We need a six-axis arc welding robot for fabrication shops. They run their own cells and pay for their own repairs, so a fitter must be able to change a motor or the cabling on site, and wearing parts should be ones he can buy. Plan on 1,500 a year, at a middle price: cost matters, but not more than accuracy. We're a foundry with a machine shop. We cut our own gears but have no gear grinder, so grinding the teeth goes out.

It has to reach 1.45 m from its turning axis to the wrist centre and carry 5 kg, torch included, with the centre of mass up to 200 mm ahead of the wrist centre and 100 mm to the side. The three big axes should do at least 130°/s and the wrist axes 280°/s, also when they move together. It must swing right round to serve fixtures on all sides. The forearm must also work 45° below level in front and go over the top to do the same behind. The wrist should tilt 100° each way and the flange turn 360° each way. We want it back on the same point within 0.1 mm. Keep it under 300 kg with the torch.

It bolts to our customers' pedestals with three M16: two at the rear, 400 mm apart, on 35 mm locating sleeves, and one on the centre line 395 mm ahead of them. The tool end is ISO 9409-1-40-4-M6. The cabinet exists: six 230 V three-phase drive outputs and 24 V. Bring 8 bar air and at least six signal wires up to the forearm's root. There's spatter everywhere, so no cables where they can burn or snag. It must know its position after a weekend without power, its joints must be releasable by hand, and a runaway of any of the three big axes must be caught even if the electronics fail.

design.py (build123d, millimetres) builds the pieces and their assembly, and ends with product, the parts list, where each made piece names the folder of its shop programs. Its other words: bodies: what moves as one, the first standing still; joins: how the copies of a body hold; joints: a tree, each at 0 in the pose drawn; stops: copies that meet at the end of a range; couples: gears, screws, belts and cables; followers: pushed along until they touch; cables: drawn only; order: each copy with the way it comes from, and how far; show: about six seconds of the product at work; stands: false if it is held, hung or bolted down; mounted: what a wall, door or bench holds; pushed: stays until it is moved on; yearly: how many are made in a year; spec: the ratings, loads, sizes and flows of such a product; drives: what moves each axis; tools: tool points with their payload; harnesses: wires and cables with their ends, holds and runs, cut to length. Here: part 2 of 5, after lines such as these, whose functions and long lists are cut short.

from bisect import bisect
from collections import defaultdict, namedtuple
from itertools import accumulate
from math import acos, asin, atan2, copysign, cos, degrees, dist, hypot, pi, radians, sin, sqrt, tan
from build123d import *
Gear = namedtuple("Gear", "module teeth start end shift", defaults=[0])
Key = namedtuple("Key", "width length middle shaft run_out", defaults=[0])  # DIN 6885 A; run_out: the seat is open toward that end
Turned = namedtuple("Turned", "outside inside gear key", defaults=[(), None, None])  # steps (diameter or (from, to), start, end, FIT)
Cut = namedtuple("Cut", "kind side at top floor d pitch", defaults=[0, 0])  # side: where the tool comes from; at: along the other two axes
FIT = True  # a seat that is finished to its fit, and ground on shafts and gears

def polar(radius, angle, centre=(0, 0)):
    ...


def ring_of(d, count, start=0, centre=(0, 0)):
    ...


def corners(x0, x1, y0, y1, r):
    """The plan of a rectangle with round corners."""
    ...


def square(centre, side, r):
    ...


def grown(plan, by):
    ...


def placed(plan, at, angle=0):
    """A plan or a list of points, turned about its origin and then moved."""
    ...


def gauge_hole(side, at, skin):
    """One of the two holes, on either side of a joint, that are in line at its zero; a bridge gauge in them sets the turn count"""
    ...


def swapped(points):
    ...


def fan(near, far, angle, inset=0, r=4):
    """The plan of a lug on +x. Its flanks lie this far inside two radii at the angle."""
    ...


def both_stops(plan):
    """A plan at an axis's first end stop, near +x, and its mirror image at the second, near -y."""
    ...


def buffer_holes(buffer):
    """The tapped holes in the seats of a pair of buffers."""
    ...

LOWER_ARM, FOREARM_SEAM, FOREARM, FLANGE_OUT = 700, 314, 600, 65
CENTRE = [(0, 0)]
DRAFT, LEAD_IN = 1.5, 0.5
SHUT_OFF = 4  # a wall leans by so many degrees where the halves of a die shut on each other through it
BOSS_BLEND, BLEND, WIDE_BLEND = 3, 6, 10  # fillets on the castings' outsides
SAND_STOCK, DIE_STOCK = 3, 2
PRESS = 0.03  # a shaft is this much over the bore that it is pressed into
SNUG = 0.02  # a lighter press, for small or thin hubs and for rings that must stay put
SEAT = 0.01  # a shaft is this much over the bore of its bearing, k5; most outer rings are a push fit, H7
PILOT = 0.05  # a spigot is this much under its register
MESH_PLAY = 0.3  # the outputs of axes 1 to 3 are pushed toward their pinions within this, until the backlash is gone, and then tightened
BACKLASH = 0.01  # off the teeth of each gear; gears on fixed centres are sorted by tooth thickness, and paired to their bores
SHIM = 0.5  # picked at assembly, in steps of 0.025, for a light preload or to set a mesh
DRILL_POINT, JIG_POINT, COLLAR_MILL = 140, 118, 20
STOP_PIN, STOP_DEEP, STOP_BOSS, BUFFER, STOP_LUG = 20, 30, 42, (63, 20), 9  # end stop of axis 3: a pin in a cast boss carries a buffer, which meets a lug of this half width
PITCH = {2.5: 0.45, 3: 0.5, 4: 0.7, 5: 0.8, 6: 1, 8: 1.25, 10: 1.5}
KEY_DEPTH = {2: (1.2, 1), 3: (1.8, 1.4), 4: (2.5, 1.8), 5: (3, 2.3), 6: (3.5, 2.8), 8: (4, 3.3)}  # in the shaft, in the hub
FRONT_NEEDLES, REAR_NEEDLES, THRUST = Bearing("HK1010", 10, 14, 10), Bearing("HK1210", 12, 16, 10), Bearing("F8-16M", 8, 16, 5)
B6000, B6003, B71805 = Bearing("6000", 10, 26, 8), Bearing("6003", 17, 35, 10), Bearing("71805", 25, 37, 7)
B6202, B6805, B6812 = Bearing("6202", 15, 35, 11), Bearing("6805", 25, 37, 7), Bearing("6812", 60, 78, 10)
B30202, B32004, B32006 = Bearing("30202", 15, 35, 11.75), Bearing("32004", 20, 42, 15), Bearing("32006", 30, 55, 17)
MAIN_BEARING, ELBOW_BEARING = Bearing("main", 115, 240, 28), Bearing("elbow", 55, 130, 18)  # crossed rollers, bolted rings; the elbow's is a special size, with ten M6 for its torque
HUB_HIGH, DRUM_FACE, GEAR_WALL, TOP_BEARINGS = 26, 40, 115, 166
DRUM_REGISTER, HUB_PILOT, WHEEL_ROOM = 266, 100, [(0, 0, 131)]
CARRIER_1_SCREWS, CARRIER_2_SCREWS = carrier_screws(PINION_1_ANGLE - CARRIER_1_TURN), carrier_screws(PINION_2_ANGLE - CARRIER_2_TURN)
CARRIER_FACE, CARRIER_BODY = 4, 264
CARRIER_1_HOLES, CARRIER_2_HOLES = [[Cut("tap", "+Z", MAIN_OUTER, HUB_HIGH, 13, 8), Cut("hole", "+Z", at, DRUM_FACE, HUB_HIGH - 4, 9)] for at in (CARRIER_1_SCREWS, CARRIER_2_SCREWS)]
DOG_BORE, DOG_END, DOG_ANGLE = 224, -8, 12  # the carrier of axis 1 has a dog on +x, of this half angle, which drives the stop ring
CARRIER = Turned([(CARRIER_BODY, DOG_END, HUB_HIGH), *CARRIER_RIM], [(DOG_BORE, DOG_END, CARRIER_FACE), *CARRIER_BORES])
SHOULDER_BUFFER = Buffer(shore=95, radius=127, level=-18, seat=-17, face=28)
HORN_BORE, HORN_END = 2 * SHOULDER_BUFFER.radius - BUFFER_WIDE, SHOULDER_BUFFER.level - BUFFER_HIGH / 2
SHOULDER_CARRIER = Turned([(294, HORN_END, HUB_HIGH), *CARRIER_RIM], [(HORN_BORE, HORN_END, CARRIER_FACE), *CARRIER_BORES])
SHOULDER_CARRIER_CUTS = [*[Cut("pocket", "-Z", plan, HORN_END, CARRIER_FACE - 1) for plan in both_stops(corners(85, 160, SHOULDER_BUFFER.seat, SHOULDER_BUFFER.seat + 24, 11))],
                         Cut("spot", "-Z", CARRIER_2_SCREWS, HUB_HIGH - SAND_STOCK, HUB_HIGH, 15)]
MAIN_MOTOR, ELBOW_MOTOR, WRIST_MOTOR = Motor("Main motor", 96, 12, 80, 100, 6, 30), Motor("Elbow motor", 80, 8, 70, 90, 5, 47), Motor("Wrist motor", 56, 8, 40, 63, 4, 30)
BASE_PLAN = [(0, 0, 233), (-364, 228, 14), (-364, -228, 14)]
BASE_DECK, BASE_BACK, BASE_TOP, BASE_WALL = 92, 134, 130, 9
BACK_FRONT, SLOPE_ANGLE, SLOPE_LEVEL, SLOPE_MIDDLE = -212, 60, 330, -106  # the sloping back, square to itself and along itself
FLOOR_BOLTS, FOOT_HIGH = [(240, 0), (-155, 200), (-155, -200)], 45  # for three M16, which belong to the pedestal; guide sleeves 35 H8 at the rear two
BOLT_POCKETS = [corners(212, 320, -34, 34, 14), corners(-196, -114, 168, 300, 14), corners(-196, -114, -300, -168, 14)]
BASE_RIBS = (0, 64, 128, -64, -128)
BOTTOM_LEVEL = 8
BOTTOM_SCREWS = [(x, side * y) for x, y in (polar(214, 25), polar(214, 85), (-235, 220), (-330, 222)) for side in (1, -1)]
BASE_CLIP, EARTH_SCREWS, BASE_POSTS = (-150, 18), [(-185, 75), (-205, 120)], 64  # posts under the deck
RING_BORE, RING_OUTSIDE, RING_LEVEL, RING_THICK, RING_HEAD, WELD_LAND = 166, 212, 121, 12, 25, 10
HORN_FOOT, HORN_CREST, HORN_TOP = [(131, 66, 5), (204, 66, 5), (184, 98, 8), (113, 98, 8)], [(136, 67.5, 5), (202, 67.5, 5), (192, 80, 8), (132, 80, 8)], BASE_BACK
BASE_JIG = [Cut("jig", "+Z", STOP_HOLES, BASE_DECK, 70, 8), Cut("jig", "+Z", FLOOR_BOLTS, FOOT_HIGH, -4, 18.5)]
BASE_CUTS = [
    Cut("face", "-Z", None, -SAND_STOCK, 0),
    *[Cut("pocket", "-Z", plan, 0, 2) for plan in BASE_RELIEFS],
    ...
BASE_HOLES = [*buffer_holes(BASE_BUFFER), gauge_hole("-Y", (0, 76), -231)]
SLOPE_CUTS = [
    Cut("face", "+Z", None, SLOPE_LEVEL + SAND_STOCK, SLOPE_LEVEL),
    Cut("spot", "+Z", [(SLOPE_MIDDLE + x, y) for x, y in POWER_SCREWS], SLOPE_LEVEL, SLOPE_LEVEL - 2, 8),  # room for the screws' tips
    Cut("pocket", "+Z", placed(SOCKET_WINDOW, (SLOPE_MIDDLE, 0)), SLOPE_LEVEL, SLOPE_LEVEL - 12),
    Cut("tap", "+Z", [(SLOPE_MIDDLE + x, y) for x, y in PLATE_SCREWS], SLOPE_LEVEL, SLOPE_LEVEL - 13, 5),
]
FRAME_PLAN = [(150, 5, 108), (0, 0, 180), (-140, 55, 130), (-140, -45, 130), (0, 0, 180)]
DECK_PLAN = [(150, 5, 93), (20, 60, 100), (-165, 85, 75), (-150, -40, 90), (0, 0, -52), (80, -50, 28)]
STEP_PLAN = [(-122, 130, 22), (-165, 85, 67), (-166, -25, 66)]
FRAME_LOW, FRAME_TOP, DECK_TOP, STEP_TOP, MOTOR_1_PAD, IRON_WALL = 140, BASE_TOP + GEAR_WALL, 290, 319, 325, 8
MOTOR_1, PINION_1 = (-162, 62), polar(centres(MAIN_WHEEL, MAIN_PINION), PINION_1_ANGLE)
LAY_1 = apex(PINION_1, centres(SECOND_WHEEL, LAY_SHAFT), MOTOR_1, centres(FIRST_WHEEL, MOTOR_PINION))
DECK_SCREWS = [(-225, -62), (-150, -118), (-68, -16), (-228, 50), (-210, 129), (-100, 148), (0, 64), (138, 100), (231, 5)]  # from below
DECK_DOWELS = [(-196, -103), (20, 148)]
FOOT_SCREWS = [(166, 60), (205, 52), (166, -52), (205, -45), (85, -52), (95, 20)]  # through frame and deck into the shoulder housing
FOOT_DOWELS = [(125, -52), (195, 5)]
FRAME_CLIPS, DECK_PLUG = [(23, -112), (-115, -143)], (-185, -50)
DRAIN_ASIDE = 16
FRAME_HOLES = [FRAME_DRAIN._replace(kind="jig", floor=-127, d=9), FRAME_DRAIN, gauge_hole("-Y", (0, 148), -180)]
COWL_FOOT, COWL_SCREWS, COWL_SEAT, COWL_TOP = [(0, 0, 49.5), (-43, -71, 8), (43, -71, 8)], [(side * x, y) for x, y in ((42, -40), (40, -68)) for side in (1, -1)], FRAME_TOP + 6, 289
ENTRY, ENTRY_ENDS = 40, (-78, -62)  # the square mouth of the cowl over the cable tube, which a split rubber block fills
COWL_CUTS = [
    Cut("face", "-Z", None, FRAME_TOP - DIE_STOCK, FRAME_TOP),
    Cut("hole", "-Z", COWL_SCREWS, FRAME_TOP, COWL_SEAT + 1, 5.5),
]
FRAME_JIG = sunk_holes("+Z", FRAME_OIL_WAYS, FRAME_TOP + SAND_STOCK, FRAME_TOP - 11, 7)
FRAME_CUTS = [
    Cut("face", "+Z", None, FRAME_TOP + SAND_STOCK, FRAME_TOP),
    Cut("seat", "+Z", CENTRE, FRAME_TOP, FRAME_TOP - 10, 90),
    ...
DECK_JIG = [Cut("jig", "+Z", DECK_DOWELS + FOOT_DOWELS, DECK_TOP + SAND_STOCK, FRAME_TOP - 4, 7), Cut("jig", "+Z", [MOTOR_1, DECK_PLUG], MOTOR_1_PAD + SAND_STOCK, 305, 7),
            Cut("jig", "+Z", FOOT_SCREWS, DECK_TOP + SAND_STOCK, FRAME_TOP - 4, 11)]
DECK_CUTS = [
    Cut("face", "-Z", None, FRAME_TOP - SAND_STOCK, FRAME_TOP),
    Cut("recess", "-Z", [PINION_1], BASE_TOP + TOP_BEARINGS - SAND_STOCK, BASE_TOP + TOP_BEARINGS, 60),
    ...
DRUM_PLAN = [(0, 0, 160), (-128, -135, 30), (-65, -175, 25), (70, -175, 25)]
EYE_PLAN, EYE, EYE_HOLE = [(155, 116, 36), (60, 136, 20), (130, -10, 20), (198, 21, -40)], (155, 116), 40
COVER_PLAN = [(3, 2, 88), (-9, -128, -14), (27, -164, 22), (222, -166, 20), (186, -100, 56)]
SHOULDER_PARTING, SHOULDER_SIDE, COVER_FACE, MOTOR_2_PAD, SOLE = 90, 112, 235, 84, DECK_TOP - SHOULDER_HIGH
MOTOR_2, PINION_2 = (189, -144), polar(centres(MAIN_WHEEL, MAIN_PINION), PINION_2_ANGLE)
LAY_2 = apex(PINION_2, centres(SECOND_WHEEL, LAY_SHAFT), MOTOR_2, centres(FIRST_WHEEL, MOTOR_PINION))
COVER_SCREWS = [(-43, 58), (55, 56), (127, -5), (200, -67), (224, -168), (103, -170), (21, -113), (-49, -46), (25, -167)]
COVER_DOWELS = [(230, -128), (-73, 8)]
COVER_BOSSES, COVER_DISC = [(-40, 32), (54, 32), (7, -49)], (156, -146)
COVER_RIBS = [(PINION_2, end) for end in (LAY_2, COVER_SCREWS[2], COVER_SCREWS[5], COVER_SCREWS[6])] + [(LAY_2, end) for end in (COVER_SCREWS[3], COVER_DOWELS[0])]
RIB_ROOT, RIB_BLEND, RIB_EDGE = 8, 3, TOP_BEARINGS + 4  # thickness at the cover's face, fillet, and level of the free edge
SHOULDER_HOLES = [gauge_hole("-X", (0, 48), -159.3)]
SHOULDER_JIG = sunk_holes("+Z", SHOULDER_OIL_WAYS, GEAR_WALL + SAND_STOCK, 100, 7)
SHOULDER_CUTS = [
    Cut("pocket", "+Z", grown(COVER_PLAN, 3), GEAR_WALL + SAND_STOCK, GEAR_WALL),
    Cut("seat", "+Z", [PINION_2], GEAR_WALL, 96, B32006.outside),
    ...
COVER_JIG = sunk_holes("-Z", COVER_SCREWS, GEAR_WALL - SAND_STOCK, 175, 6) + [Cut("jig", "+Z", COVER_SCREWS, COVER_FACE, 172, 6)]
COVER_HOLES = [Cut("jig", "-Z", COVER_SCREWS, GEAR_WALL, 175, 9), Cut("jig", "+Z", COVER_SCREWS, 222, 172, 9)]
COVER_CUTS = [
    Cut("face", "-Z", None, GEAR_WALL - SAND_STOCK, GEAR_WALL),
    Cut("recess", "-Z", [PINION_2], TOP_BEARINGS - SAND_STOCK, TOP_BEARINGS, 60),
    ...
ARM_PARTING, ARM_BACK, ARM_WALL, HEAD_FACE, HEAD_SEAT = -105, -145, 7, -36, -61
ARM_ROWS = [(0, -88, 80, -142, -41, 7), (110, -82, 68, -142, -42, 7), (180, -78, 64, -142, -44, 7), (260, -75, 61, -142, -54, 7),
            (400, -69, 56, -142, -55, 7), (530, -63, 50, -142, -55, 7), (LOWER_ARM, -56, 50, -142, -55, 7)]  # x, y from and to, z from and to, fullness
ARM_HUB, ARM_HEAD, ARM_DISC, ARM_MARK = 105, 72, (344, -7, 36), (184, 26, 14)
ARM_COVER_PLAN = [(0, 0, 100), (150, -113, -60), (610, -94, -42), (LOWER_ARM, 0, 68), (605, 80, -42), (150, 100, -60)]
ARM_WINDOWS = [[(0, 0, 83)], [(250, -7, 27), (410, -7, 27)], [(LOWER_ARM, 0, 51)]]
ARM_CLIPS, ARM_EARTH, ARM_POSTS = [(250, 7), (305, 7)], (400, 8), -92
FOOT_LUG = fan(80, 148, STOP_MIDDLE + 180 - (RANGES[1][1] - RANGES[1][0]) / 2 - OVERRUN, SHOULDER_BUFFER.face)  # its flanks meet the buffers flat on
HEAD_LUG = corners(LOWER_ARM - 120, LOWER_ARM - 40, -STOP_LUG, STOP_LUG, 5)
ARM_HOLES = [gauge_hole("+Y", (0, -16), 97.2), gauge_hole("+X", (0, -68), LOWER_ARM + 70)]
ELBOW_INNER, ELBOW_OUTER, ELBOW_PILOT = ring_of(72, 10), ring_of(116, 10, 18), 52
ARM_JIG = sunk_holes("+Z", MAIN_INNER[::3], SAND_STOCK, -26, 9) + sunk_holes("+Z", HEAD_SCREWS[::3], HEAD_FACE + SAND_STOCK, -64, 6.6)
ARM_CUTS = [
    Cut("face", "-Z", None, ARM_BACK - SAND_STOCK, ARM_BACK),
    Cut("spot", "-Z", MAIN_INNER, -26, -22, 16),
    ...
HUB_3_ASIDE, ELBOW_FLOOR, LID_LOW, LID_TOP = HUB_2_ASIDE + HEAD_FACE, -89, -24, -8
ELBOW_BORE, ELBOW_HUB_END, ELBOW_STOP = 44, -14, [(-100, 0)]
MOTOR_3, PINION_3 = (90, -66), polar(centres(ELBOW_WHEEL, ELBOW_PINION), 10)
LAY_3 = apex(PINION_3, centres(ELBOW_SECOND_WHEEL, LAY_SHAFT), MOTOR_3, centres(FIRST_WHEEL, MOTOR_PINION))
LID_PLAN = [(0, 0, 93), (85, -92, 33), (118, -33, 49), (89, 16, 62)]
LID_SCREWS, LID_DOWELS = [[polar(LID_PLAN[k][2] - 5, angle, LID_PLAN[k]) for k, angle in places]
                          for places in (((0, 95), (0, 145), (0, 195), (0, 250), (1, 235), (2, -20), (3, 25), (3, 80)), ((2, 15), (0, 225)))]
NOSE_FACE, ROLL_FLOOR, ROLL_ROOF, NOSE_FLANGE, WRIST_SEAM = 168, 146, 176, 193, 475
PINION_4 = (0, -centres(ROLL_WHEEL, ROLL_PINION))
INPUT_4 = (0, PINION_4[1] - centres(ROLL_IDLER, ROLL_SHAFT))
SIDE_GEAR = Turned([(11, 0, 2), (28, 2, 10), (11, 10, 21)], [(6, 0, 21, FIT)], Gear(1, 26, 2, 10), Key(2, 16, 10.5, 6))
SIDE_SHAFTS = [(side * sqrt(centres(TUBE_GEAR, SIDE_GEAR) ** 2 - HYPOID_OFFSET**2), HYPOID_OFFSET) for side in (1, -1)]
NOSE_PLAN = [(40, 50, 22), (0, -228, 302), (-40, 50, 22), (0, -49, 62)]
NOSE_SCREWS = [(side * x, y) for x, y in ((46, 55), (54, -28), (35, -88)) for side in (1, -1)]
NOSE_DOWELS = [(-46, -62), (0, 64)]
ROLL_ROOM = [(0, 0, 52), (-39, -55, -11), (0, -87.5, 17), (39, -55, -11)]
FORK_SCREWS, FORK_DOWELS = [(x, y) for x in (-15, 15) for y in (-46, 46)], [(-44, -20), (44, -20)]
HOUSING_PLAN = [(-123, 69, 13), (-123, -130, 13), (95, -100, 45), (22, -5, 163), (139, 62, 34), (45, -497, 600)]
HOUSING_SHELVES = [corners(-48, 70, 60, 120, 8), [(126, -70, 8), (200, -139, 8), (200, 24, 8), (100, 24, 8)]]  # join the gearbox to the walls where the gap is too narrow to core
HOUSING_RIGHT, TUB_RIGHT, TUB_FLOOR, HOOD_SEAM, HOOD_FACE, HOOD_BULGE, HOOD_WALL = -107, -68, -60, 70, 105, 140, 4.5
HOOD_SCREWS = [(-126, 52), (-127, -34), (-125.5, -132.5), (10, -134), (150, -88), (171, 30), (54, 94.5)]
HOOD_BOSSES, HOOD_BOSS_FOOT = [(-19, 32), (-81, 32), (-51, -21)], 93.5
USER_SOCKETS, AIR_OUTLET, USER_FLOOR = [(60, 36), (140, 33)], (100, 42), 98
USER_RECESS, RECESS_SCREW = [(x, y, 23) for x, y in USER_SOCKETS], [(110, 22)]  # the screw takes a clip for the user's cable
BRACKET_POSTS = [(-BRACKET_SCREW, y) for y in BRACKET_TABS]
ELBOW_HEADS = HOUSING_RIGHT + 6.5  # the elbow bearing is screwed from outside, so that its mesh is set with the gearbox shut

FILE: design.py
HOUSING_CUTS = [
    Cut("face", "+Z", None, HOOD_SEAM + DIE_STOCK, HOOD_SEAM),
    Cut("pocket", "+Z", grown(LID_PLAN, 1), LID_LOW + DIE_STOCK, LID_LOW),
    Cut("recess", "+Z", [PINION_3], -71 + DIE_STOCK, -71, 48),
    Cut("recess", "+Z", [LAY_3], -77 + DIE_STOCK, -77, 48),
    Cut("recess", "+Z", CENTRE, -71, ELBOW_FLOOR + 5, 135),
    Cut("seat", "+Z", CENTRE, ELBOW_FLOOR + 5, ELBOW_FLOOR, ELBOW_BEARING.outside + MESH_PLAY),
    Cut("seat", "+Z", CENTRE, ELBOW_FLOOR, HOUSING_RIGHT - 1, 100),
    Cut("seat", "+Z", [PINION_3], -71, -71 - B30202.width, B30202.outside),
    Cut("recess", "+Z", [PINION_3], -71 - B30202.width, -84, 28),
    Cut("seat", "+Z", [LAY_3], -77, -88, B6202.outside),
    Cut("recess", "+Z", [LAY_3], -88, -89, 28),
    Cut("tap", "+Z", HOOD_SCREWS, HOOD_SEAM, HOOD_SEAM - 14, 5),
    Cut("face", "-X", None, -NOSE_FACE - DIE_STOCK, -NOSE_FACE),
    Cut("pocket", "-X", swapped(ROLL_ROOM), -NOSE_FACE, -ROLL_FLOOR),
    Cut("seat", "-X", CENTRE, -ROLL_FLOOR, -136, B6003.outside),
    Cut("seat", "-X", CENTRE, -136, -124, 30),
    Cut("seat", "-X", swapped([PINION_4, INPUT_4]), -ROLL_FLOOR, -138, B6000.outside),
    Cut("recess", "-X", swapped([PINION_4]), -138, -137, 20),
    Cut("seat", "-X", swapped([INPUT_4]), -138, -124, 22),
    Cut("dowel", "-X", swapped(NOSE_DOWELS), -NOSE_FACE, 8 - NOSE_FACE, 6),
    Cut("tap", "-X", swapped(NOSE_SCREWS), -NOSE_FACE, 18 - NOSE_FACE, 6),
    Cut("spot", "-Z", ELBOW_OUTER, HOUSING_RIGHT, ELBOW_HEADS, 11),
]
HOUSING_JIG = [Cut("jig dowel", "+Z", LID_DOWELS, LID_LOW, LID_LOW - 9, 6), Cut("tap", "+Z", LID_SCREWS, LID_LOW, LID_LOW - 14, 5), Cut("tap", "+Z", BRACKET_POSTS, 0, -15, 5), gauge_hole("+Y", (0, -86), 92.5),
               Cut("jig dowel", "-Z", ELBOW_STOP, HOUSING_RIGHT, HOUSING_RIGHT + STOP_DEEP + 0.5, STOP_PIN - SNUG)]
HOOD_SEAT = HOOD_SEAM + 8
HOOD_CUTS = [
    Cut("face", "-Z", None, HOOD_SEAM - DIE_STOCK, HOOD_SEAM),
    Cut("hole", "-Z", HOOD_SCREWS, HOOD_SEAM, HOOD_SEAT + 2, 5.5),
    Cut("spot", "+Z", HOOD_SCREWS, HOOD_SEAT + 1.5, HOOD_SEAT, 12),
    Cut("spot", "+Z", HOOD_BOSSES, HOOD_FACE + 7, HOOD_FACE + 5, 26),
    Cut("spot", "+Z", USER_SOCKETS + [AIR_OUTLET], USER_FLOOR + 1, USER_FLOOR - 1, 26),
    Cut("spot", "+Z", RECESS_SCREW, USER_FLOOR + 1, USER_FLOOR - 1, 12),
    Cut("tap", "+Z", RECESS_SCREW, USER_FLOOR - 1, USER_FLOOR - 9, 5),
    Cut("tap", "+Z", HOOD_BOSSES, HOOD_FACE + 5, HOOD_FACE - 5, 8),
    Cut("tap", "+Z", USER_SOCKETS, USER_FLOOR - 1, USER_FLOOR - 11, 20, 1.5),
    Cut("tap", "+Z", [AIR_OUTLET], USER_FLOOR - 1, USER_FLOOR - 10, 14, 1),
]

# ---------------------------------------------------------------- wrist, about its centre: x along the forearm, y along axis 5

FORK_ROOT, FORK_GAP, FORK_THROAT, FORK_SIDE, FORK_TIP = WRIST_SEAM - FOREARM, 28, -100, 58, 43
FORK_ROWS = [(FORK_ROOT - 4, -61.5, 61.5, -61.5, 61.5, 2), (-106, -62, 62, -58, 58, 2.2), (-66, -61, 61, -47, 47, 2.9), (-30, -59, 59, -43, 43, 4), (0, -57, 57, -42, 42, 4.5)]
# Each hypoid pinion runs in two needle bearings. A plate that is screwed to the fork takes its thrust both ways, and a shim on its shoulder sets its depth
PINION_NUT, THRUST_BACK, THRUST_FLOOR, NEEDLE_SEATS = -124, -98, -93, {FRONT_NEEDLES: -40, REAR_NEEDLES: -80}
THRUST_PLAN, THRUST_SCREWS = corners(-8, 8, -17, 17, 6.5), [(0, -12.5), (0, 12.5)]
THRUST_CUTS = [Cut("face", "+Z", None, 5.5, THRUST_FLOOR - THRUST_BACK), Cut("hole", "+Z", CENTRE, 5, -1, 8.5), Cut("hole", "+Z", THRUST_SCREWS, 5, -1, 4.5), Cut("face", "-Z", None, -0.5, 0)]
PINION_KEY = SIDE_GEAR.key._replace(middle=PINION_NUT + SIDE_GEAR.key.middle)
CAP_SCREWS = ring_of(73, 4, 45)
BLEED_SCREWS, BLEED_SEAT = [(-98, y) for y, _ in SIDE_SHAFTS], -40.5
GREASE_PORTS = Cut("tap", "+Z", [(0, -47), (0, 47)], FORK_TIP, 29, 10, 1)  # grease goes in at the crown wheels until it shows at the bleed screws
FORK_HOLES = [Cut("tap", "-X", [screw for at in SIDE_SHAFTS for screw in placed(THRUST_SCREWS, at)], THRUST_FLOOR, THRUST_FLOOR + 12.5, 4),
              GREASE_PORTS, Cut("jig", "-Z", BLEED_SCREWS, BLEED_SEAT, 1, 4), gauge_hole("+Z", (0, 34), FORK_TIP)]
FORK_CUTS = [
    Cut("face", "-X", None, FORK_ROOT - DIE_STOCK, FORK_ROOT),
    Cut("recess", "-X", CENTRE, FORK_ROOT, -104, 65),
    Cut("recess", "-X", SIDE_SHAFTS, FORK_ROOT, -104, 30),
    *[Cut("pocket", "-X", placed(grown(THRUST_PLAN, 0.5), at), FORK_ROOT, THRUST_FLOOR) for at in SIDE_SHAFTS],
    Cut("dowel", "-X", SIDE_SHAFTS, THRUST_FLOOR, -24, FRONT_NEEDLES.outside - SNUG),
    Cut("dowel", "-X", SIDE_SHAFTS, THRUST_FLOOR, NEEDLE_SEATS[FRONT_NEEDLES] - 2, REAR_NEEDLES.outside - SNUG),
    Cut("hole", "-X", SIDE_SHAFTS, THRUST_FLOOR, NEEDLE_SEATS[REAR_NEEDLES] - 1, THRUST.outside + 0.5),
    Cut("dowel", "-X", FORK_DOWELS, FORK_ROOT, FORK_ROOT + 9, 6),
    Cut("hole", "-X", FORK_SCREWS, FORK_ROOT, FORK_THROAT + 1, 6.6),
    Cut("spot", "+X", FORK_SCREWS, FORK_THROAT + 1, FORK_THROAT - 2, 12),
    *[cut for side, way in (("+Y", 1), ("-Y", -1)) for cut in (
        Cut("recess", side, CENTRE, way * (FORK_SIDE + 8), way * FORK_SIDE, 88),
        Cut("seat", side, CENTRE, way * FORK_SIDE, way * 34, 64),
        Cut("seat", side, CENTRE, way * 34, way * 26, B6805.outside),
        Cut("tap", side, CAP_SCREWS, way * FORK_SIDE, way * (FORK_SIDE - 7), 3))],
    Cut("spot", "-Z", BLEED_SCREWS, -52, BLEED_SEAT, 10.5),
    Cut("tap", "-Z", BLEED_SCREWS, BLEED_SEAT, BLEED_SEAT + 12, 5),
]
CROWN_FRONT, CROWN_BACK = 43, 53.5  # the crown wheel's hub lies between a spacer and the collar that takes its thrust; a shim in the wrist cap sets its backlash
SPACER_OUTSIDE, SPACER_BORE = 28.5, B6805.bore + 2 * PILOT  # of what bears on inner rings only
PIVOT_SPACER = Turned([(SPACER_OUTSIDE, FORK_GAP + B6805.width, CROWN_FRONT)], [(SPACER_BORE, FORK_GAP + B6805.width, CROWN_FRONT)])
CROWN_KEY, TILT_KEY, MITRE_KEY = Key(6, 10, 48.2, 25), Key(5, 14, 18.5, 17), Key(4, 8, 15.3, 12, -1)
TILT_SHAFT = Turned([(TILT_KEY.shaft + PRESS, 10, 27, FIT), (25 + SEAT, 27, CROWN_BACK, FIT), (30, CROWN_BACK, 55), (14, 55, 56), (10 + SEAT, 56, 63, FIT)])  # its shoulder shuts the tilt body's keyway
CROSS_SHAFT = Turned([(12 + SNUG, 11, 20, FIT), (25 + SEAT, 20, CROWN_BACK, FIT), (30, CROWN_BACK, 55), (14, 55, 56), (10 + SEAT, 56, 63, FIT)])
MITRE = Gear(1.5, 21, 11, 20 - SHIM)  # from the cones' apex; a shim behind each gear sets the mesh
WRIST_CAP = Turned([(64 - PILOT, 56, FORK_SIDE, FIT), (82, FORK_SIDE, 62), ((64, 34), 62, 68), (26, 68, 71)], [(B6000.outside, 56, 64 + SHIM, FIT), (20, 64 + SHIM, 65.5)])
WRIST_CAP_CUTS = [Cut("sink", "+Z", CAP_SCREWS, 62, FORK_SIDE - 1, 3.4)]
TILT_WIDE, TILT_BARREL, TILT_NOSE, TILT_END = 27, 27.5, 26.5, 49
# The flange runs in a matched pair of angular contact bearings, back to back on two spacers of one length. The mitre gear's screw clamps their inner rings, which preloads them, and the retainer their outer rings
FLANGE_BEARINGS, FLANGE_SHOULDER, RETAINER_FACE, RETAINER_HEADS, RETAINER_SCREWS = (20, 40), 47, 55, 52.3, ring_of(43, 4, 22.5)
FLANGE_RETAINER = Turned([(B71805.outside - PILOT, FLANGE_SHOULDER, TILT_END + 0.2, FIT), (2 * TILT_NOSE, TILT_END + 0.2, RETAINER_FACE)], [(32, FLANGE_SHOULDER, 50.5), (35, 50.5, RETAINER_FACE, FIT)])
RETAINER_CUTS = [Cut("spot", "+Z", RETAINER_SCREWS, RETAINER_FACE, RETAINER_HEADS, 5), Cut("hole", "+Z", RETAINER_SCREWS, RETAINER_HEADS, TILT_END - 0.5, 2.9)]
TILT_CUTS = [
    Cut("face", "+X", None, TILT_END + DIE_STOCK, TILT_END),
    Cut("seat", "+X", CENTRE, TILT_END, FLANGE_BEARINGS[0], B71805.outside),
    Cut("recess", "+X", CENTRE, FLANGE_BEARINGS[0], 12, 34.5),
    Cut("recess", "+X", CENTRE, 12, 10.7, 28.5),  # stepped to the mitre gear's cone, which leaves wall round the tilt shaft
    Cut("spot", "+X", CENTRE, 10.7, 4, 16),
    Cut("tap", "+X", RETAINER_SCREWS, TILT_END, TILT_END - 8, 2.5),
    Cut("face", "-Y", None, -TILT_WIDE - 3, -TILT_WIDE),
    Cut("seat", "-Y", CENTRE, -TILT_WIDE, -20, B6805.outside),
    Cut("recess", "-Y", CENTRE, -20, -10.5, 34.5),
    Cut("face", "+Y", None, TILT_WIDE + 3, TILT_WIDE),
    Cut("seat", "+Y", CENTRE, TILT_WIDE, -11, TILT_KEY.shaft),
    Cut("spot", "-X", CENTRE, -TILT_BARREL - 1, -25, 16),
    Cut("tap", "-X", CENTRE, -25, -6, 10, 1),
]
TILT_STUD = [(12, -12)]
TILT_HOLES = [gauge_hole("+Z", (0, 22), TILT_BARREL), gauge_hole("-Y", (44, 0), -TILT_NOSE)]
SPACER_ENDS = (FLANGE_BEARINGS[0] + B71805.width, FLANGE_BEARINGS[1])
BEARING_SPACER, INNER_SPACER = Turned([(B71805.outside - 2 * PILOT, *SPACER_ENDS)], [(32, *SPACER_ENDS)]), Turned([(SPACER_OUTSIDE, *SPACER_ENDS)], [(SPACER_BORE, *SPACER_ENDS)])
TOOL_SCREWS, TOOL_DOWEL = ring_of(40, 4, 45), [(0, 20)]  # ISO 9409-1-40-4-M6: register 50 h8, recess 25 H8, dowel 6 H7
TOOL_FLANGE = Turned([(12 + SNUG, 11.2, 20.3, FIT), (25 + SEAT, 20.3, FLANGE_SHOULDER, FIT), (28, FLANGE_SHOULDER, 56, FIT), (50, 56, FLANGE_OUT, FIT)], [(25, 59, FLANGE_OUT, FIT)])
TOOL_FLANGE_CUTS = [Cut("tap", "+Z", TOOL_SCREWS, FLANGE_OUT, 54, 6), Cut("dowel", "+Z", TOOL_DOWEL, FLANGE_OUT, 59, 6),
                    Cut("hole", "+Z", RETAINER_SCREWS, FLANGE_OUT, 55, 5),  # the retainer's screws go in through these
                    Cut("tap", "-Z", CENTRE, 11.2, 22.5, 4)]
FLANGE_HOLES = [gauge_hole("-X", (0, 58.5), -25)]

# ---------------------------------------------------------------- welding tool: z from the wrist centre along axis 6

ADAPTER_PLAN, ADAPTER_FACE, SENSOR_SCREWS = [(0, 0, 48), (12, 55, 9)], 81, ring_of(82, 4, 30)
ADAPTER_NECK, ADAPTER_BACK, SENSOR_FLANGE = [(0, 0, 31)], 73, 8.5  # the neck clears the fork at both ends of axis 5
ADAPTER_HEADS, SENSOR_PILOT, SENSOR_DOWEL = 70, 25, [(0, -25)]
ADAPTER_CUTS = [
    Cut("face", "-Z", None, 60, 61),
    Cut("seat", "-Z", CENTRE, 61, FLANGE_OUT, 50 + PILOT),
    Cut("dowel", "-Z", TOOL_DOWEL, FLANGE_OUT, 75.5, 6),
    Cut("hole", "-Z", TOOL_SCREWS, FLANGE_OUT, ADAPTER_FACE + 1, 6.6),
    Cut("tap", "-Z", SENSOR_SCREWS, 61, ADAPTER_FACE + 2, 5),
    Cut("face", "+Z", None, ADAPTER_FACE + 8, ADAPTER_FACE),
    Cut("spot", "+Z", TOOL_SCREWS, ADAPTER_FACE, ADAPTER_HEADS, 11),
    Cut("seat", "+Z", CENTRE, ADAPTER_FACE, ADAPTER_FACE - 4, SENSOR_PILOT),
    Cut("dowel", "+Z", SENSOR_DOWEL, ADAPTER_FACE, ADAPTER_FACE - 8, 6),
]
SENSOR_END, TORCH_LEAN, TORCH_TOP = 218, 19, (-108, 212)  # the torch's axis starts at this y and z
HOLDER_PLAN = [(8, 186, 8), (14, 268, 8), (-40, 312, 8), (-72, 208, 8)]  # y, z
HOLDER_SCREWS, HOLDER_THICK = [(0, 190), (0, 208), (-62, 228), (-42, 286)], 10
HOLDER_DOWELS = [(10, 185), (-10, 212), (-58, 240), (-46, 274)]  # two into the sensor and two into the torch keep the tool point through a change or a knock
HOLDER_CUTS = [Cut("hole", "+Z", HOLDER_SCREWS, HOLDER_THICK, -1, 6.6), Cut("dowel", "+Z", HOLDER_DOWELS, HOLDER_THICK, -1, 6)]


# ================================================================ shapes that several pieces are built from


def arcs_of(plan, inset=0.0, least=1.0):
    """The corners of a plan, moved inward: centre, signed radius, and the directions of the outward normal before and after."""
    normals = [atan2(b[1] - a[1], b[0] - a[0]) - acos((a[2] - b[2]) / dist(a[:2], b[:2])) for a, b in zip(plan, plan[1:] + plan[:1])]
    for (x, y, r), before, after in zip(plan, normals[-1:] + normals[:-1], normals):
        sweep = (after - before) % (2 * pi) if r > 0 else -((before - after) % (2 * pi))
        radius = max(r - inset, least) if r > 0 else r - inset
        yield polar((r - inset - radius) / cos(sweep / 2), degrees(before + sweep / 2), (x, y)), radius, degrees(before), degrees(before + sweep)


def outline(plan, z=0.0, inset=0.0, least=1.0):
    if len(plan) == 1:
        return Wire.make_circle(plan[0][2] - inset, Plane((*plan[0][:2], z)))
    bends = [[(*polar(r, angle, centre), z) for angle in (a, (a + b) / 2, b)] for centre, r, a, b in arcs_of(plan, inset, least)]
    return Wire([edge for bend, following in zip(bends, bends[1:] + bends[:1]) for edge in (Edge.make_three_point_arc(*bend), Edge.make_line(bend[2], following[0]))])


def prism(plan, start, end, inset=0.0):
    return Solid.extrude(Face(outline(plan, start, inset)), (0, 0, end - start))


def lofted(first, last, edge):
    """A body between two level outlines, with its last edge rounded."""
    body = Solid.make_loft([first, last], ruled=True)
    level = last.center().Z
    return body.fillet(edge, body.edges().filter_by_position(Axis.Z, level - 0.01, level + 0.01)) if edge else body


def block(plan, start, end, edge=0.0, inset=0.0, draft=DRAFT):
    """A plan drawn out from one level to another, narrowing by the draft."""
    taper = abs(end - start) * tan(radians(draft))
    return lofted(outline(plan, start, inset, edge + 1.5 + taper), outline(plan, end, inset + taper, edge + 1.5), edge)


def drafted(plan, reach):
    """A plan drawn out both ways from a parting at z = 0."""
    return block(plan, 0, reach, draft=2) + block(plan, 0, -reach, draft=2)


def bosses(points, d, root, tip, edge=1.5, draft=2):
    """Round cast bosses, d across at their tips."""
    return [block([(x, y, d / 2 + abs(tip - root) * tan(radians(draft)))], root, tip, edge, draft=draft) for x, y in points]


def lugs(points, d, root, tip, plan, draft=2):
    """Bosses in a cored room; those near the wall are joined to it."""
    r, wall = d / 2 + abs(tip - root) * tan(radians(draft)), outline(plan)
    reaches = [(x, y, *wall.distance_to_with_closest_points((x, y, 0))[:2]) for x, y in points]
    return [block([(x, y, r)] + [(foot.X, foot.Y, r)] * (gap < r + 16), root, tip, draft=draft) for x, y, gap, foot in reaches]


def blended(body, radius, *others):
    """A body with others joined to it, and a fillet round the root of each."""
    for other in others:
        joined = body + other
        body = joined.fillet(radius, new_edges(body, other, combined=joined))
    return body


def cored(skin, *rooms):
    with BuildPart() as casting:
        add(skin)
        add(rooms, mode=Mode.SUBTRACT)
    return casting.part


def revolved(profile):
    return Solid.revolve(Face(Wire.make_polygon([(r, 0, z) for r, z in profile])), 360, Axis.Z)


def section(x, y0, y1, z0, z1, fullness, parting):
    """An outline across x, between an ellipse (fullness 2) and a rectangle, with draft from the parting."""
    y, half, edges = (y0 + y1) / 2, (y1 - y0) / 2, []
    for high in (z1 - parting, z0 - parting):
        lean, turns = tan(radians(2)) * abs(high), [k * pi / 400 for k in range(401)]
        rise = [abs(sin(t)) ** (2 / fullness) if 0 < k < 400 else 0 for k, t in enumerate(turns)]
        fine = [(x, y + (half - lean * r) * copysign(abs(cos(t)) ** (2 / fullness), cos(t)), parting + high * r) for t, r in zip(turns, rise)]
        run = [0, *accumulate(dist(a, b) for a, b in zip(fine, fine[1:]))]
        spots = [(bisect(run, s := run[-1] * k / 16) - 1, s) for k in range(1, 16)]
        between = [Vector(fine[i]) + (Vector(fine[i + 1]) - Vector(fine[i])) * ((s - run[i]) / (run[i + 1] - run[i])) for i, s in spots]
        ways = [Vector(0, -lean, way * high).normalized() * (run[-1] / 16) for way in (1, -1)]
        edges.append(Edge.make_spline([fine[0], *between, fine[-1]], ways, parameters=list(range(17)), scale=False))
    return Wire(edges)


def sculpted(rows, parting, wall=0.0, count=15):
    """A smooth body along x through rows, or the room inside its wall. The sections lie at even steps on curves that never overshoot the rows."""
    rates = [[(v - u) / (b[0] - a[0]) for u, v in zip(a, b)] for a, b in zip(rows, rows[1:])]
    slopes = [rates[0], *([2 * p * q / (p + q) if p * q > 0 else 0 for p, q in zip(a, b)] for a, b in zip(rates, rates[1:])), rates[-1]]
    sections = []
    for i in range(count):
        x = rows[0][0] + i * (rows[-1][0] - rows[0][0]) / (count - 1)
        k = min(bisect([row[0] for row in rows], x), len(rows) - 1) - 1
        h = rows[k + 1][0] - rows[k][0]
        t = (x - rows[k][0]) / h
        _, y0, y1, z0, z1, fullness = [(1 + 2 * t) * (1 - t) ** 2 * a + t * (1 - t) ** 2 * h * p + t * t * (3 - 2 * t) * b + t * t * (t - 1) * h * q
                                       for a, b, p, q in zip(rows[k], rows[k + 1], slopes[k], slopes[k + 1])]
        sections.append(section(x, y0 + wall, y1 - wall, z0 + wall, z1 - wall, fullness, parting))
    return Solid.make_loft(sections)


def flank(steps, way, stock=0.0):
    """The (radius, z) points along the outside (way 1) or inside (way -1) of a turned piece, with a lead-in on every outer corner."""
    spans = [(*[v / 2 + way * stock * len(fit) for v in (d if isinstance(d, tuple) else (d, d))], a, b, stock * len(fit)) for d, a, b, *fit in steps]
    points = []
    for k, (first, last, a, b, extra) in enumerate(spans):
        rise = way * (first - spans[k - 1][1]) if k else 9
        fall = way * (last - spans[k + 1][0]) if k + 1 < len(spans) else 9
        lead = (LEAD_IN if first > 10 else 0.3) + extra
        points += [(first - way * lead, a), (first, a + lead)] if rise > 0.7 and first == last else [(first, a)]
        points += [(last, b - lead), (last - way * lead, b)] if fall > 0.7 and first == last else [(last, b)]
    return points


def bore_flank(piece, stock=0.0):
    """The inside of a turned piece from end to end; where it is solid this is the axis."""
    start, end = piece.outside[0][1], piece.outside[-1][2]
    if not piece.inside:
        return [(0, start), (0, end)]
    points = flank(piece.inside, -1, stock)
    if points[0][1] > start:
        points[:2] = [(0, start), (0, points[0][1]), (points[1][0], points[0][1])]
    if points[-1][1] < end:
        points[-2:] = [(points[-2][0], points[-1][1]), (0, points[-1][1]), (0, end)]
    return points


def tooth_gaps(gear):
    """What the hob takes out of a blank: 20 degree involute teeth, one of them on +x."""
    m, count, start, end, shift = gear
    pitch = m * count / 2
    base, root, tip = pitch * cos(radians(20)), pitch - m * (1.25 - shift), pitch + m * (1.05 + shift)

    def involute(r):
        return tan(angle := acos(min(1, base / r))) - angle

    def half(r):
        return degrees((m * (pi / 2 + 2 * shift * tan(radians(20))) - BACKLASH) / (2 * pitch) + involute(pitch) - involute(r))

    foot = max(base, root)
    radii = [foot, foot + 0.4 * (tip - foot), tip]
    left, right = [polar(r, half(r)) for r in radii], [polar(r, 360 / count - half(r)) for r in radii]
    floor = [left[0], *([polar(root, half(foot)), polar(root, 360 / count - half(foot))] if base > root else []), right[0]]
    mouth = [left[2], polar(tip + m, 180 / count), right[2]]
    edges = [Edge.make_three_point_arc(*left), Edge.make_three_point_arc(*right), *[Edge.make_line(a, b) for line in (floor, mouth) for a, b in zip(line, line[1:])]]
    gap = Solid.extrude(Face(Wire(edges)), (0, 0, end - start))
    return [Location((0, 0, start), (0, 0, 360 * k / count)) * gap for k in range(count)]


def keyseat(key):
    """The pocket for a parallel key on the +x side of a shaft."""
    reach = (key.length - key.width) / 2
    ends = [(0, key.middle + way * (reach + key.width / 2 * (key.run_out == way)), key.width / 2) for way in (-1, 1)]
    return Plane.YZ * prism(ends, key.shaft / 2 - KEY_DEPTH[key.width][0], key.shaft / 2 + 1)


def keyway(key, start, end):
    return Solid.make_box(key.shaft / 2 + KEY_DEPTH[key.width][1], key.width, end - start, Plane((0, -key.width / 2, start)))


def spot_in(side, point, level):
    """A point of a cut in the piece's coordinates."""
    k = "XYZ".index(side[1])
    return Vector(*point[:k], level, *point[k:2])


def toward(side):
    return spot_in(side, (0, 0), int(side[0] + "1"))


def drilling(cut):
    """Diameter and full depth of the hole that is drilled for a cut."""
    depth = abs(cut.top - cut.floor)
    if cut.kind == "tap":
        pitch = cut.pitch or PITCH[cut.d]
        return round(cut.d - pitch + 0.01, 1), depth + 2.5 * pitch
    return (round(cut.d - 0.2, 1), depth + 1) if cut.kind == "dowel" else (cut.d, depth)


def machining(cut):
    """What one cut takes away."""
    depth, up, r = abs(cut.top - cut.floor), toward(cut.side), cut.d / 2
    if cut.kind == "face":
        return [Solid.make_cylinder(1000, 60, Plane(spot_in(cut.side, (0, 0), cut.floor), z_dir=up))]
    if cut.kind == "pocket":
        return [{"X": Plane.YZ, "Z": Plane.XY}[cut.side[1]] * prism(cut.at, cut.floor, cut.top + copysign(0.5, cut.top - cut.floor))]
    if cut.kind == "collar":
        return [Pos(*point) * revolved([(r, cut.top), (r + COLLAR_MILL, cut.top), (r + COLLAR_MILL, cut.floor), (r, cut.floor)]) for point in cut.at]
    if cut.kind in ("recess", "spot"):
        profile = [(r, 15), (r, -depth), (0, -depth)]
    elif cut.kind == "seat":
        profile = [(r + LEAD_IN, 0), (r, -LEAD_IN), (r, -depth), (0, -depth)]
    else:
        drill, deep = drilling(cut)
        mouth = {"hole": [(r, 0)], "jig": [(r, 0)], "jig dowel": [(r, 0)], "sink": [(2 * r, 0), (r, -r)]}.get(cut.kind, [(r, 0), (r, -depth), (drill / 2, -depth)])
        profile = mouth + [(drill / 2, -deep), (0, -deep - drill / 2 / tan(radians(JIG_POINT if "jig" in cut.kind else DRILL_POINT) / 2))]
    tool = revolved([(0, profile[0][1]), *profile])
    return [Plane(spot_in(cut.side, point, cut.top), z_dir=up) * tool for point in cut.at]


def machined(blank, cuts):
    with BuildPart() as piece:
        add(blank)
        add([tool for cut in cuts for tool in machining(cut)], mode=Mode.SUBTRACT)
    return piece.part


def turned(sizes, cuts=(), keys=()):
    """A turned piece, with its teeth, keyway or keyseats, and holes."""
    with BuildPart() as piece:
        with BuildSketch(Plane.XZ):
            Polygon(*flank(sizes.outside, 1), *reversed(bore_flank(sizes)), align=None)
        revolve(axis=Axis.Z)
        if sizes.key:
            add(keyway(sizes.key, sizes.outside[0][1], sizes.outside[-1][2]) if sizes.inside else keyseat(sizes.key), mode=Mode.SUBTRACT)
        for key in keys:
            add(keyseat(key), mode=Mode.SUBTRACT)
        for cut in cuts:
            add(machining(cut), mode=Mode.SUBTRACT)
        if sizes.gear:
            add(tooth_gaps(sizes.gear), mode=Mode.SUBTRACT)
    return piece.part


def plate(plan, thickness, holes):
    """A flat piece from z = 0 up; holes: diameter and places."""
    with BuildPart() as piece:
        with BuildSketch():
            add(Face(outline(plan)))
            for d, points in holes:
                with Locations(*points):
                    Circle(d / 2, mode=Mode.SUBTRACT)
        extrude(amount=thickness)
    return piece.part


# ================================================================ castings, as poured and as machined

SLOPE = Rot(0, -SLOPE_ANGLE, 0)


def beyond_slope(level):
    return SLOPE * Solid.make_box(600, 600, 200, Plane((-400, -300, level)))


def base_skin():
    low = -SAND_STOCK
    with BuildPart() as back:
        add(block(BASE_PLAN, low, BASE_BACK, 6))
        add(block(corners(-420, BACK_FRONT + 3, -300, 300, 10), low, BASE_BACK, 6), mode=Mode.INTERSECT)
    with BuildPart() as skin:
        add(blended(block(BASE_PLAN, low, BASE_DECK, 8), BLEND, block([(0, 0, 153)], BASE_DECK - 1, 116, 12, draft=5)))
        add(back.part)
        add(bosses(CENTRE, 170, 110, BASE_TOP + SAND_STOCK) + bosses(CENTRE, 200, 110, RING_LEVEL + SAND_STOCK))
        add([lofted(outline(foot, BASE_DECK - 1), outline(crest, HORN_TOP), 2) for foot, crest in zip(both_stops(HORN_FOOT), both_stops(HORN_CREST))])
        add(beyond_slope(SLOPE_LEVEL + SAND_STOCK), mode=Mode.SUBTRACT)
        for pocket in BOLT_POCKETS:
            add(block(pocket, BASE_BACK, FOOT_HIGH, 5), mode=Mode.SUBTRACT)
        add(block([(*FLOOR_BOLTS[0], 30), (200, 0, 44)], low, FOOT_HIGH, 4))
    return skin.part


def base_room():
    low = -SAND_STOCK
    with BuildPart() as back:
        add(block(BASE_PLAN, low, BASE_BACK - BASE_WALL, 4, BASE_WALL))
        add(block(corners(-420, BACK_FRONT - 6, -300, 300, 10), low, BASE_BACK), mode=Mode.INTERSECT)
    with BuildPart() as room:
        add(block(BASE_PLAN, low, BASE_DECK - BASE_WALL, 4, BASE_WALL))
        add(back.part)
        add(block([(0, 0, 142)], 70, 106, 8, draft=5))
        add(beyond_slope(SLOPE_LEVEL - 10), mode=Mode.SUBTRACT)
        for pocket in BOLT_POCKETS:  # the feet
            add(block(pocket, BASE_BACK, low - 1, inset=-13), mode=Mode.SUBTRACT)
        for angle in BASE_RIBS:
            add(block([(*polar(95, angle), 5.5), (*polar(236, angle), 5.5)], 108, 48, 2), mode=Mode.SUBTRACT)
        add(lugs(BOTTOM_SCREWS, 16, BASE_BACK, BOTTOM_LEVEL, BASE_PLAN, DRAFT), mode=Mode.SUBTRACT)
        add(bosses([BASE_CLIP, *EARTH_SCREWS], 20, BASE_BACK, BASE_POSTS - SAND_STOCK), mode=Mode.SUBTRACT)
        add(bosses(CENTRE, 68, 100, BASE_TOP + SAND_STOCK, 0))  # the harness rises here
    return room.part


def make_base():
    with BuildPart() as base:
        add(machined(cored(base_skin(), base_room()), BASE_JIG + BASE_CUTS + BASE_HOLES))
        for cut in SLOPE_CUTS:
            add([SLOPE * tool for tool in machining(cut)], mode=Mode.SUBTRACT)
    return base.part


def frame_skin():
    return block(FRAME_PLAN, FRAME_LOW, FRAME_TOP + SAND_STOCK, 14)

def frame_room():
    roof, drum = FRAME_TOP - 10, BASE_TOP + DRUM_FACE - SAND_STOCK
    with BuildPart() as room:
        add(block(FRAME_PLAN, FRAME_LOW, roof, 5, IRON_WALL))
        add(bosses(CENTRE, 298, roof, drum, draft=1) + bosses([PINION_1], 64, roof, drum + 8, 4), mode=Mode.SUBTRACT)
        add(block([(DRAIN_ASIDE, -140, 14), (DRAIN_ASIDE, -178, 14)], roof, drum + 6, 4), mode=Mode.SUBTRACT)  # carries the drain
        add(block(WHEEL_ROOM, drum, roof, 5, draft=1))
        add(bosses(COWL_SCREWS, 16, roof, roof - 9), mode=Mode.SUBTRACT)
        add(bosses([PINION_1], 70, roof, BASE_TOP + 92) + bosses([LAY_1], 58, roof, BASE_TOP + 94), mode=Mode.SUBTRACT)
        add(bosses(CENTRE, 106, roof, roof - 7) + lugs(DECK_DOWELS + FRAME_CLIPS, 20, roof, roof - 12, FRAME_PLAN), mode=Mode.SUBTRACT)
        add(bosses(CENTRE, 76, roof - 8, FRAME_TOP + SAND_STOCK, 0))
    return room.part


def make_frame():
    return machined(cored(frame_skin(), frame_room()), FRAME_JIG + FRAME_CUTS + FRAME_HOLES)


def cowl_skin():
    low = FRAME_TOP - DIE_STOCK
    snout = corners(-26, 26, ENTRY_ENDS[0], 0, 6)
    taper, lean = [(COWL_TOP - low) * tan(radians(angle)) for angle in (DRAFT, SHUT_OFF)]
    crest = [(x, y + (lean - taper) * (y < ENTRY_ENDS[1]), r) for x, y, r in snout]
    with BuildPart() as skin:
        add([block(COWL_FOOT, low, COWL_SEAT, draft=SHUT_OFF), block([(0, 0, 48.5)], low, COWL_TOP, 8), lofted(outline(snout, low), outline(crest, COWL_TOP, taper), 3)])
    return skin.part


def cowl_room():
    low, roof = FRAME_TOP - DIE_STOCK, FRAME_TOP + ENTRY
    with BuildPart() as room:
        add([block([(0, 0, 44)], low, roof, 4), block(corners(-ENTRY / 2, ENTRY / 2, ENTRY_ENDS[0] - 10, 0, 5), low, roof, 1, draft=1)])
        add(cowl_skin(), mode=Mode.INTERSECT)
    return room.part


def make_cable_cowl():
    return machined(cored(cowl_skin(), cowl_room()), COWL_CUTS)


def deck_skin():
    step = blended(block(STEP_PLAN, DECK_TOP - 2, STEP_TOP, 8, 1, 6), BOSS_BLEND, block(square(MOTOR_1, 102, 12), STEP_TOP - 6, MOTOR_1_PAD + SAND_STOCK, 2, draft=5))
    return blended(block(DECK_PLAN, FRAME_TOP - SAND_STOCK, DECK_TOP + SAND_STOCK, 6, draft=3), BLEND, step)


def deck_room():
    low, bearings = FRAME_TOP - SAND_STOCK, BASE_TOP + TOP_BEARINGS - SAND_STOCK
    with BuildPart() as room:
        add(block(DECK_PLAN, low, DECK_TOP - 6, 4, IRON_WALL, 3))
        add(block(STEP_PLAN, DECK_TOP - 8, STEP_TOP - IRON_WALL, 4, IRON_WALL + 2, 6))
        add(lugs(DECK_SCREWS + DECK_DOWELS + FOOT_SCREWS, 21, STEP_TOP, low - 2, DECK_PLAN), mode=Mode.SUBTRACT)
        add(bosses(FOOT_DOWELS, 20, DECK_TOP, DECK_TOP - 17), mode=Mode.SUBTRACT)
        add(lugs([PINION_1], 56, STEP_TOP, bearings, STEP_PLAN) + bosses([LAY_1], 47, STEP_TOP, bearings), mode=Mode.SUBTRACT)
        add(bosses(ring_of(MAIN_MOTOR.circle, 4, 45, MOTOR_1), 18, STEP_TOP, 305), mode=Mode.SUBTRACT)
    return room.part


def make_deck():
    return machined(cored(deck_skin(), deck_room()), DECK_JIG + DECK_CUTS)


def shoulder_skin():
    parting, drum = SHOULDER_PARTING, DRUM_FACE - SAND_STOCK
    with BuildPart() as skin:
        add([block(DRUM_PLAN, parting, SHOULDER_SIDE, 20), block(DRUM_PLAN, parting, drum, 5, draft=1)])
        add([block(EYE_PLAN, parting, parting + 13, 4, draft=3), block(EYE_PLAN, parting, parting - 9, 4, draft=3)])
        add(block(COVER_PLAN, parting, GEAR_WALL + SAND_STOCK, inset=-1.5))
        add(block(square(MOTOR_2, 98, 14), parting, MOTOR_2_PAD - SAND_STOCK))
        add(bosses([PINION_2], 62, parting, drum + 8, 4, 1))
        add(block(corners(-88, -2, SOLE - 3.5, SOLE + 34, 8), parting, 142, 5, draft=1))  # the foot
        add(block(corners(-87, -3, SOLE - 3.5, SOLE + 24, 7), parting, 156, 2, draft=1))  # and its toe
        add(block([(-17, SOLE + 20, 6), (-17, SOLE + 35, 6)], parting, 146, 3, draft=1))  # a rib over both
        add(block(corners(-88, 88, SOLE - 3.5, SOLE + 30, 8), parting, 7, 5, draft=1))
        add(block([(-35, -134, 36)], SHOULDER_SIDE - 4, SHOULDER_SIDE + 3, 2, draft=20))
        add(bosses([EYE], EYE_HOLE, parting + 14, parting, 0, 5) + bosses([EYE], EYE_HOLE, parting - 10, parting, 0, 5), mode=Mode.SUBTRACT)
    return skin.part


def shoulder_room():
    wall = SHOULDER_SIDE - 10
    with BuildPart() as room:
        add(block(WHEEL_ROOM, DRUM_FACE - SAND_STOCK, wall, 5, draft=1))
        add(bosses([PINION_2], 70, wall, 92) + lugs([p for p in COVER_SCREWS + COVER_DOWELS if hypot(*p) < 135], 20, wall, 92, WHEEL_ROOM), mode=Mode.SUBTRACT)
    return room.part


def make_shoulder_housing():
    return machined(cored(shoulder_skin(), shoulder_room()), SHOULDER_JIG + SHOULDER_CUTS + SHOULDER_HOLES)


def gear_cover_skin():
    with BuildPart() as skin:
        pads = bosses(COVER_BOSSES, 21, COVER_FACE - 1, COVER_FACE + 7, draft=8) + bosses([COVER_DISC], 62, COVER_FACE - 6, COVER_FACE + 7, 3, 5)
        add(blended(block(COVER_PLAN, GEAR_WALL - SAND_STOCK, COVER_FACE, 10, draft=2), BOSS_BLEND, *pads))
    return skin.part


def gear_cover_room():
    low, bearings = GEAR_WALL - SAND_STOCK, TOP_BEARINGS - SAND_STOCK
    with BuildPart() as room:
        add(block(COVER_PLAN, low, COVER_FACE - IRON_WALL, 4, 7, 2))
        add(lugs(COVER_SCREWS + COVER_DOWELS, 17, COVER_FACE, low - 2, COVER_PLAN, 1), mode=Mode.SUBTRACT)
        add(bosses([PINION_2], 54, COVER_FACE, bearings) + bosses([LAY_2], 46, COVER_FACE, bearings), mode=Mode.SUBTRACT)
        bare, ribs = room.part, [block([(*at, RIB_ROOT / 2) for at in rib], COVER_FACE, RIB_EDGE, 1, draft=1) for rib in COVER_RIBS]
        add(ribs, mode=Mode.SUBTRACT)
        fillet(new_edges(bare, *ribs, combined=room.part), RIB_BLEND)
        add(bosses(COVER_BOSSES, 18, COVER_FACE, COVER_FACE - 18), mode=Mode.SUBTRACT)
        add([block([(*PINION_2, 18)], bearings, COVER_FACE - 12, 6), block([(*LAY_2, 14.5)], bearings, COVER_FACE - 20, 6)])
    return room.part


def make_gear_cover():
    return machined(cored(gear_cover_skin(), gear_cover_room()), COVER_JIG + COVER_CUTS + COVER_HOLES)


CARRIER_STOCK = 2.5


def carrier_blank(sizes, body):
    """The (radius, z) profile of a carrier as cast, with its dog or horn all round; body: the radius under its rim."""
    (_, end, _), (rim, low, _), (_, _, high, _) = sizes.outside
    mouth, bore, seat = [step[0] / 2 for step in sizes.inside]
    stock, lean = CARRIER_STOCK, (low - end) * tan(radians(1.2))
    return [(bore - 2, CARRIER_FACE - stock), (mouth - 2 - lean, CARRIER_FACE - stock), (mouth - 2, end - stock), (body - lean, end - stock), (body, low - stock), (rim / 2 + 1.7, low - stock),
            (rim / 2 + 1.9, low + stock), (rim / 2 + 1.4, high + stock), (seat - 2, high + stock), (seat - 3, low + stock), (bore - 3, low + stock)]


CARRIER_1_BLANK, CARRIER_2_BLANK = carrier_blank(CARRIER, CARRIER_BODY / 2 + 3), carrier_blank(SHOULDER_CARRIER, 149.5)


def bearing_carrier_casting():
    end = DOG_END - CARRIER_STOCK
    with BuildPart() as free:  # where the stop ring's finger passes
        add(revolved([(RING_OUTSIDE / 2 - 4, end), (140, end), (140, CARRIER_FACE + 1.5), (RING_OUTSIDE / 2 - 2, CARRIER_FACE + 1.5)]))
        add(block(fan(90, 150, DOG_ANGLE), CARRIER_FACE + 2, end - 1, inset=-0.2), mode=Mode.SUBTRACT)
    return cored(revolved(CARRIER_1_BLANK), free.part)


def make_bearing_carrier():
    return machined(bearing_carrier_casting() & turned(CARRIER), CARRIER_1_HOLES)


def shoulder_carrier_casting():
    end, rim, cheek = HORN_END - CARRIER_STOCK, HUB_HIGH - CARRIER_STOCK, SHOULDER_BUFFER.seat + SAND_STOCK + 0.5
    screws = [(x, y, 12) for x, y in CARRIER_2_SCREWS if x > -cheek and y < cheek]
    with BuildPart() as free:  # where the arm's lug passes, and where a key reaches the two screws beside the horn
        add(revolved([(90, end), (155, end), (155, rim), (CARRIER_BODY / 2, rim), (CARRIER_BODY / 2 - 1, CARRIER_FACE + 1), (HORN_BORE / 2 - 1, CARRIER_FACE + 1), (HORN_BORE / 2 - 5, 0)]))
        add(block(corners(-cheek, 200, -200, cheek, 5), rim, end - 1), mode=Mode.SUBTRACT)
        add(block([(2 * x, 2 * y, r) for x, y, r in screws] + screws[::-1], end, rim, 2))
    return cored(revolved(CARRIER_2_BLANK), free.part)


def make_shoulder_carrier():
    return machined(shoulder_carrier_casting() & turned(SHOULDER_CARRIER), CARRIER_2_HOLES + SHOULDER_CARRIER_CUTS + buffer_holes(SHOULDER_BUFFER))


def lower_arm_skin():
    hub, head = [(0, 0, ARM_HUB)], [(LOWER_ARM, 0, ARM_HEAD)]
    with BuildPart() as skin:
        add(sculpted(ARM_ROWS, ARM_PARTING))
        add(block(hub, ARM_PARTING, SAND_STOCK, 12, draft=5) + block(hub, ARM_PARTING, ARM_BACK + 2, 2))
        add(block(head, ARM_PARTING, -50, 12, draft=3) + block(head, ARM_PARTING, ARM_BACK + 2, 2))
        add(bosses([(LOWER_ARM, 0)], 92, -52, HEAD_FACE + SAND_STOCK))
        add(block(ARM_COVER_PLAN, ARM_PARTING, ARM_BACK - SAND_STOCK, 0, -0.8) + block(ARM_COVER_PLAN, ARM_PARTING, -78, 0, -0.8, 25))
        add([block(FOOT_LUG, -48, SAND_STOCK, inset=-0.8), block(HEAD_LUG, -58, HEAD_FACE + SAND_STOCK, inset=-0.3)])
        add(block([ARM_DISC], -59, -52, 1.5, draft=10) - block([ARM_DISC], -52, -54, 1, 6, 10))  # the rimmed pad for the maker's badge
        add(block([ARM_MARK], -50, -41.5, 1, draft=10))  # and the pad for the foundry's
    return skin.part


def lower_arm_prints():
    """Where the core comes out: the windows in the back, and the bores on both axes."""
    windows = [block(window, ARM_BACK + 20, ARM_BACK - 30, draft=2) for window in ARM_WINDOWS]
    return windows + [block([(0, 0, 40)], -35, 28, draft=2), block([(LOWER_ARM, 0, 24)], -70, HEAD_FACE + 28, draft=2)]


def lower_arm_core():
    hub, head = [(0, 0, ARM_HUB)], [(LOWER_ARM, 0, ARM_HEAD)]
    with BuildPart() as core:
        add(sculpted(ARM_ROWS, ARM_PARTING, ARM_WALL))
        add(block(hub, ARM_PARTING, -25, 6, 9, 5) + block(hub, ARM_PARTING, ARM_BACK + 12, 5, 9))
        add(block(head, ARM_PARTING, -63, 8, 8, 3) + block(head, ARM_PARTING, ARM_BACK + 12, 5, 8))
        add(bosses([*ARM_CLIPS, ARM_EARTH], 18, -50, ARM_POSTS - SAND_STOCK), mode=Mode.SUBTRACT)
        add(lower_arm_prints())
    return core.part


def make_lower_arm():
    return machined(cored(lower_arm_skin(), lower_arm_core()), ARM_JIG + ARM_CUTS + ARM_HOLES)


def housing_skin():
    with BuildPart() as skin:
        neck = Plane.YZ * prism(swapped(NOSE_PLAN), -NOSE_FACE - DIE_STOCK, -120)
        add(blended(block(HOUSING_PLAN, 0, HOOD_SEAM + DIE_STOCK) + block(HOUSING_PLAN, 0, TUB_RIGHT, 9), BLEND, neck))
        add(block(LID_PLAN, -30, HOUSING_RIGHT, 14, -1))
        add([block([(x, y, STOP_BOSS / 2), (x + STOP_BOSS, y, STOP_BOSS / 2)], TUB_RIGHT + 1, HOUSING_RIGHT) for x, y in ELBOW_STOP])
    return skin.part


def housing_room():
    top = HOOD_SEAM + DIE_STOCK
    with BuildPart() as gear_room:
        add(block(LID_PLAN, LID_LOW + DIE_STOCK, HOUSING_RIGHT + 8, 6, 10, 1))
        add(bosses(CENTRE, 140, HOUSING_RIGHT, ELBOW_FLOOR + 7), mode=Mode.SUBTRACT)
        add(bosses([PINION_3], 42, HOUSING_RIGHT, -71 + DIE_STOCK) + bosses([LAY_3], 45, HOUSING_RIGHT, -77 + DIE_STOCK), mode=Mode.SUBTRACT)
        add(block([(*PINION_3, 15), (0, 0, 15)], HOUSING_RIGHT, ELBOW_FLOOR + 5), mode=Mode.SUBTRACT)  # a web, where the gap between two bosses is too narrow to core
        add([block([(0, 0, 63)], -60, ELBOW_FLOOR + DIE_STOCK, 2), block([(0, 0, 48)], ELBOW_FLOOR + DIE_STOCK, HOUSING_RIGHT + 8, 3)])  # cast blind; the floor takes the fixture's screws
        add([block([(*PINION_3, 14)], -68, -92, 4), block([(*LAY_3, 14)], -74, -94, 4)])
    with BuildPart() as room:
        add(block(HOUSING_PLAN, top, TUB_FLOOR, 3, 8, 1))
        add([block(plan, TUB_FLOOR - 1, LID_LOW + DIE_STOCK, inset=-1.5) for plan in (LID_PLAN, *HOUSING_SHELVES)], mode=Mode.SUBTRACT)
        add(lugs(HOOD_SCREWS, 12, TUB_FLOOR - 1, top + 2, HOUSING_PLAN, 1), mode=Mode.SUBTRACT)
        add([block([(x, y, 8.5), (x - 22, y, 8.5)], TUB_FLOOR - 1, 0, draft=2) for x, y in BRACKET_POSTS], mode=Mode.SUBTRACT)
        add(block(LID_PLAN, top, LID_LOW + DIE_STOCK, inset=-2.5, draft=0.8))  # the lid's way in
        add(gear_room.part)
    return room.part


def roll_room():
    return Plane.YZ * block(swapped(ROLL_ROOM), -NOSE_FACE - DIE_STOCK, -ROLL_FLOOR - DIE_STOCK, 3, DIE_STOCK, 2)
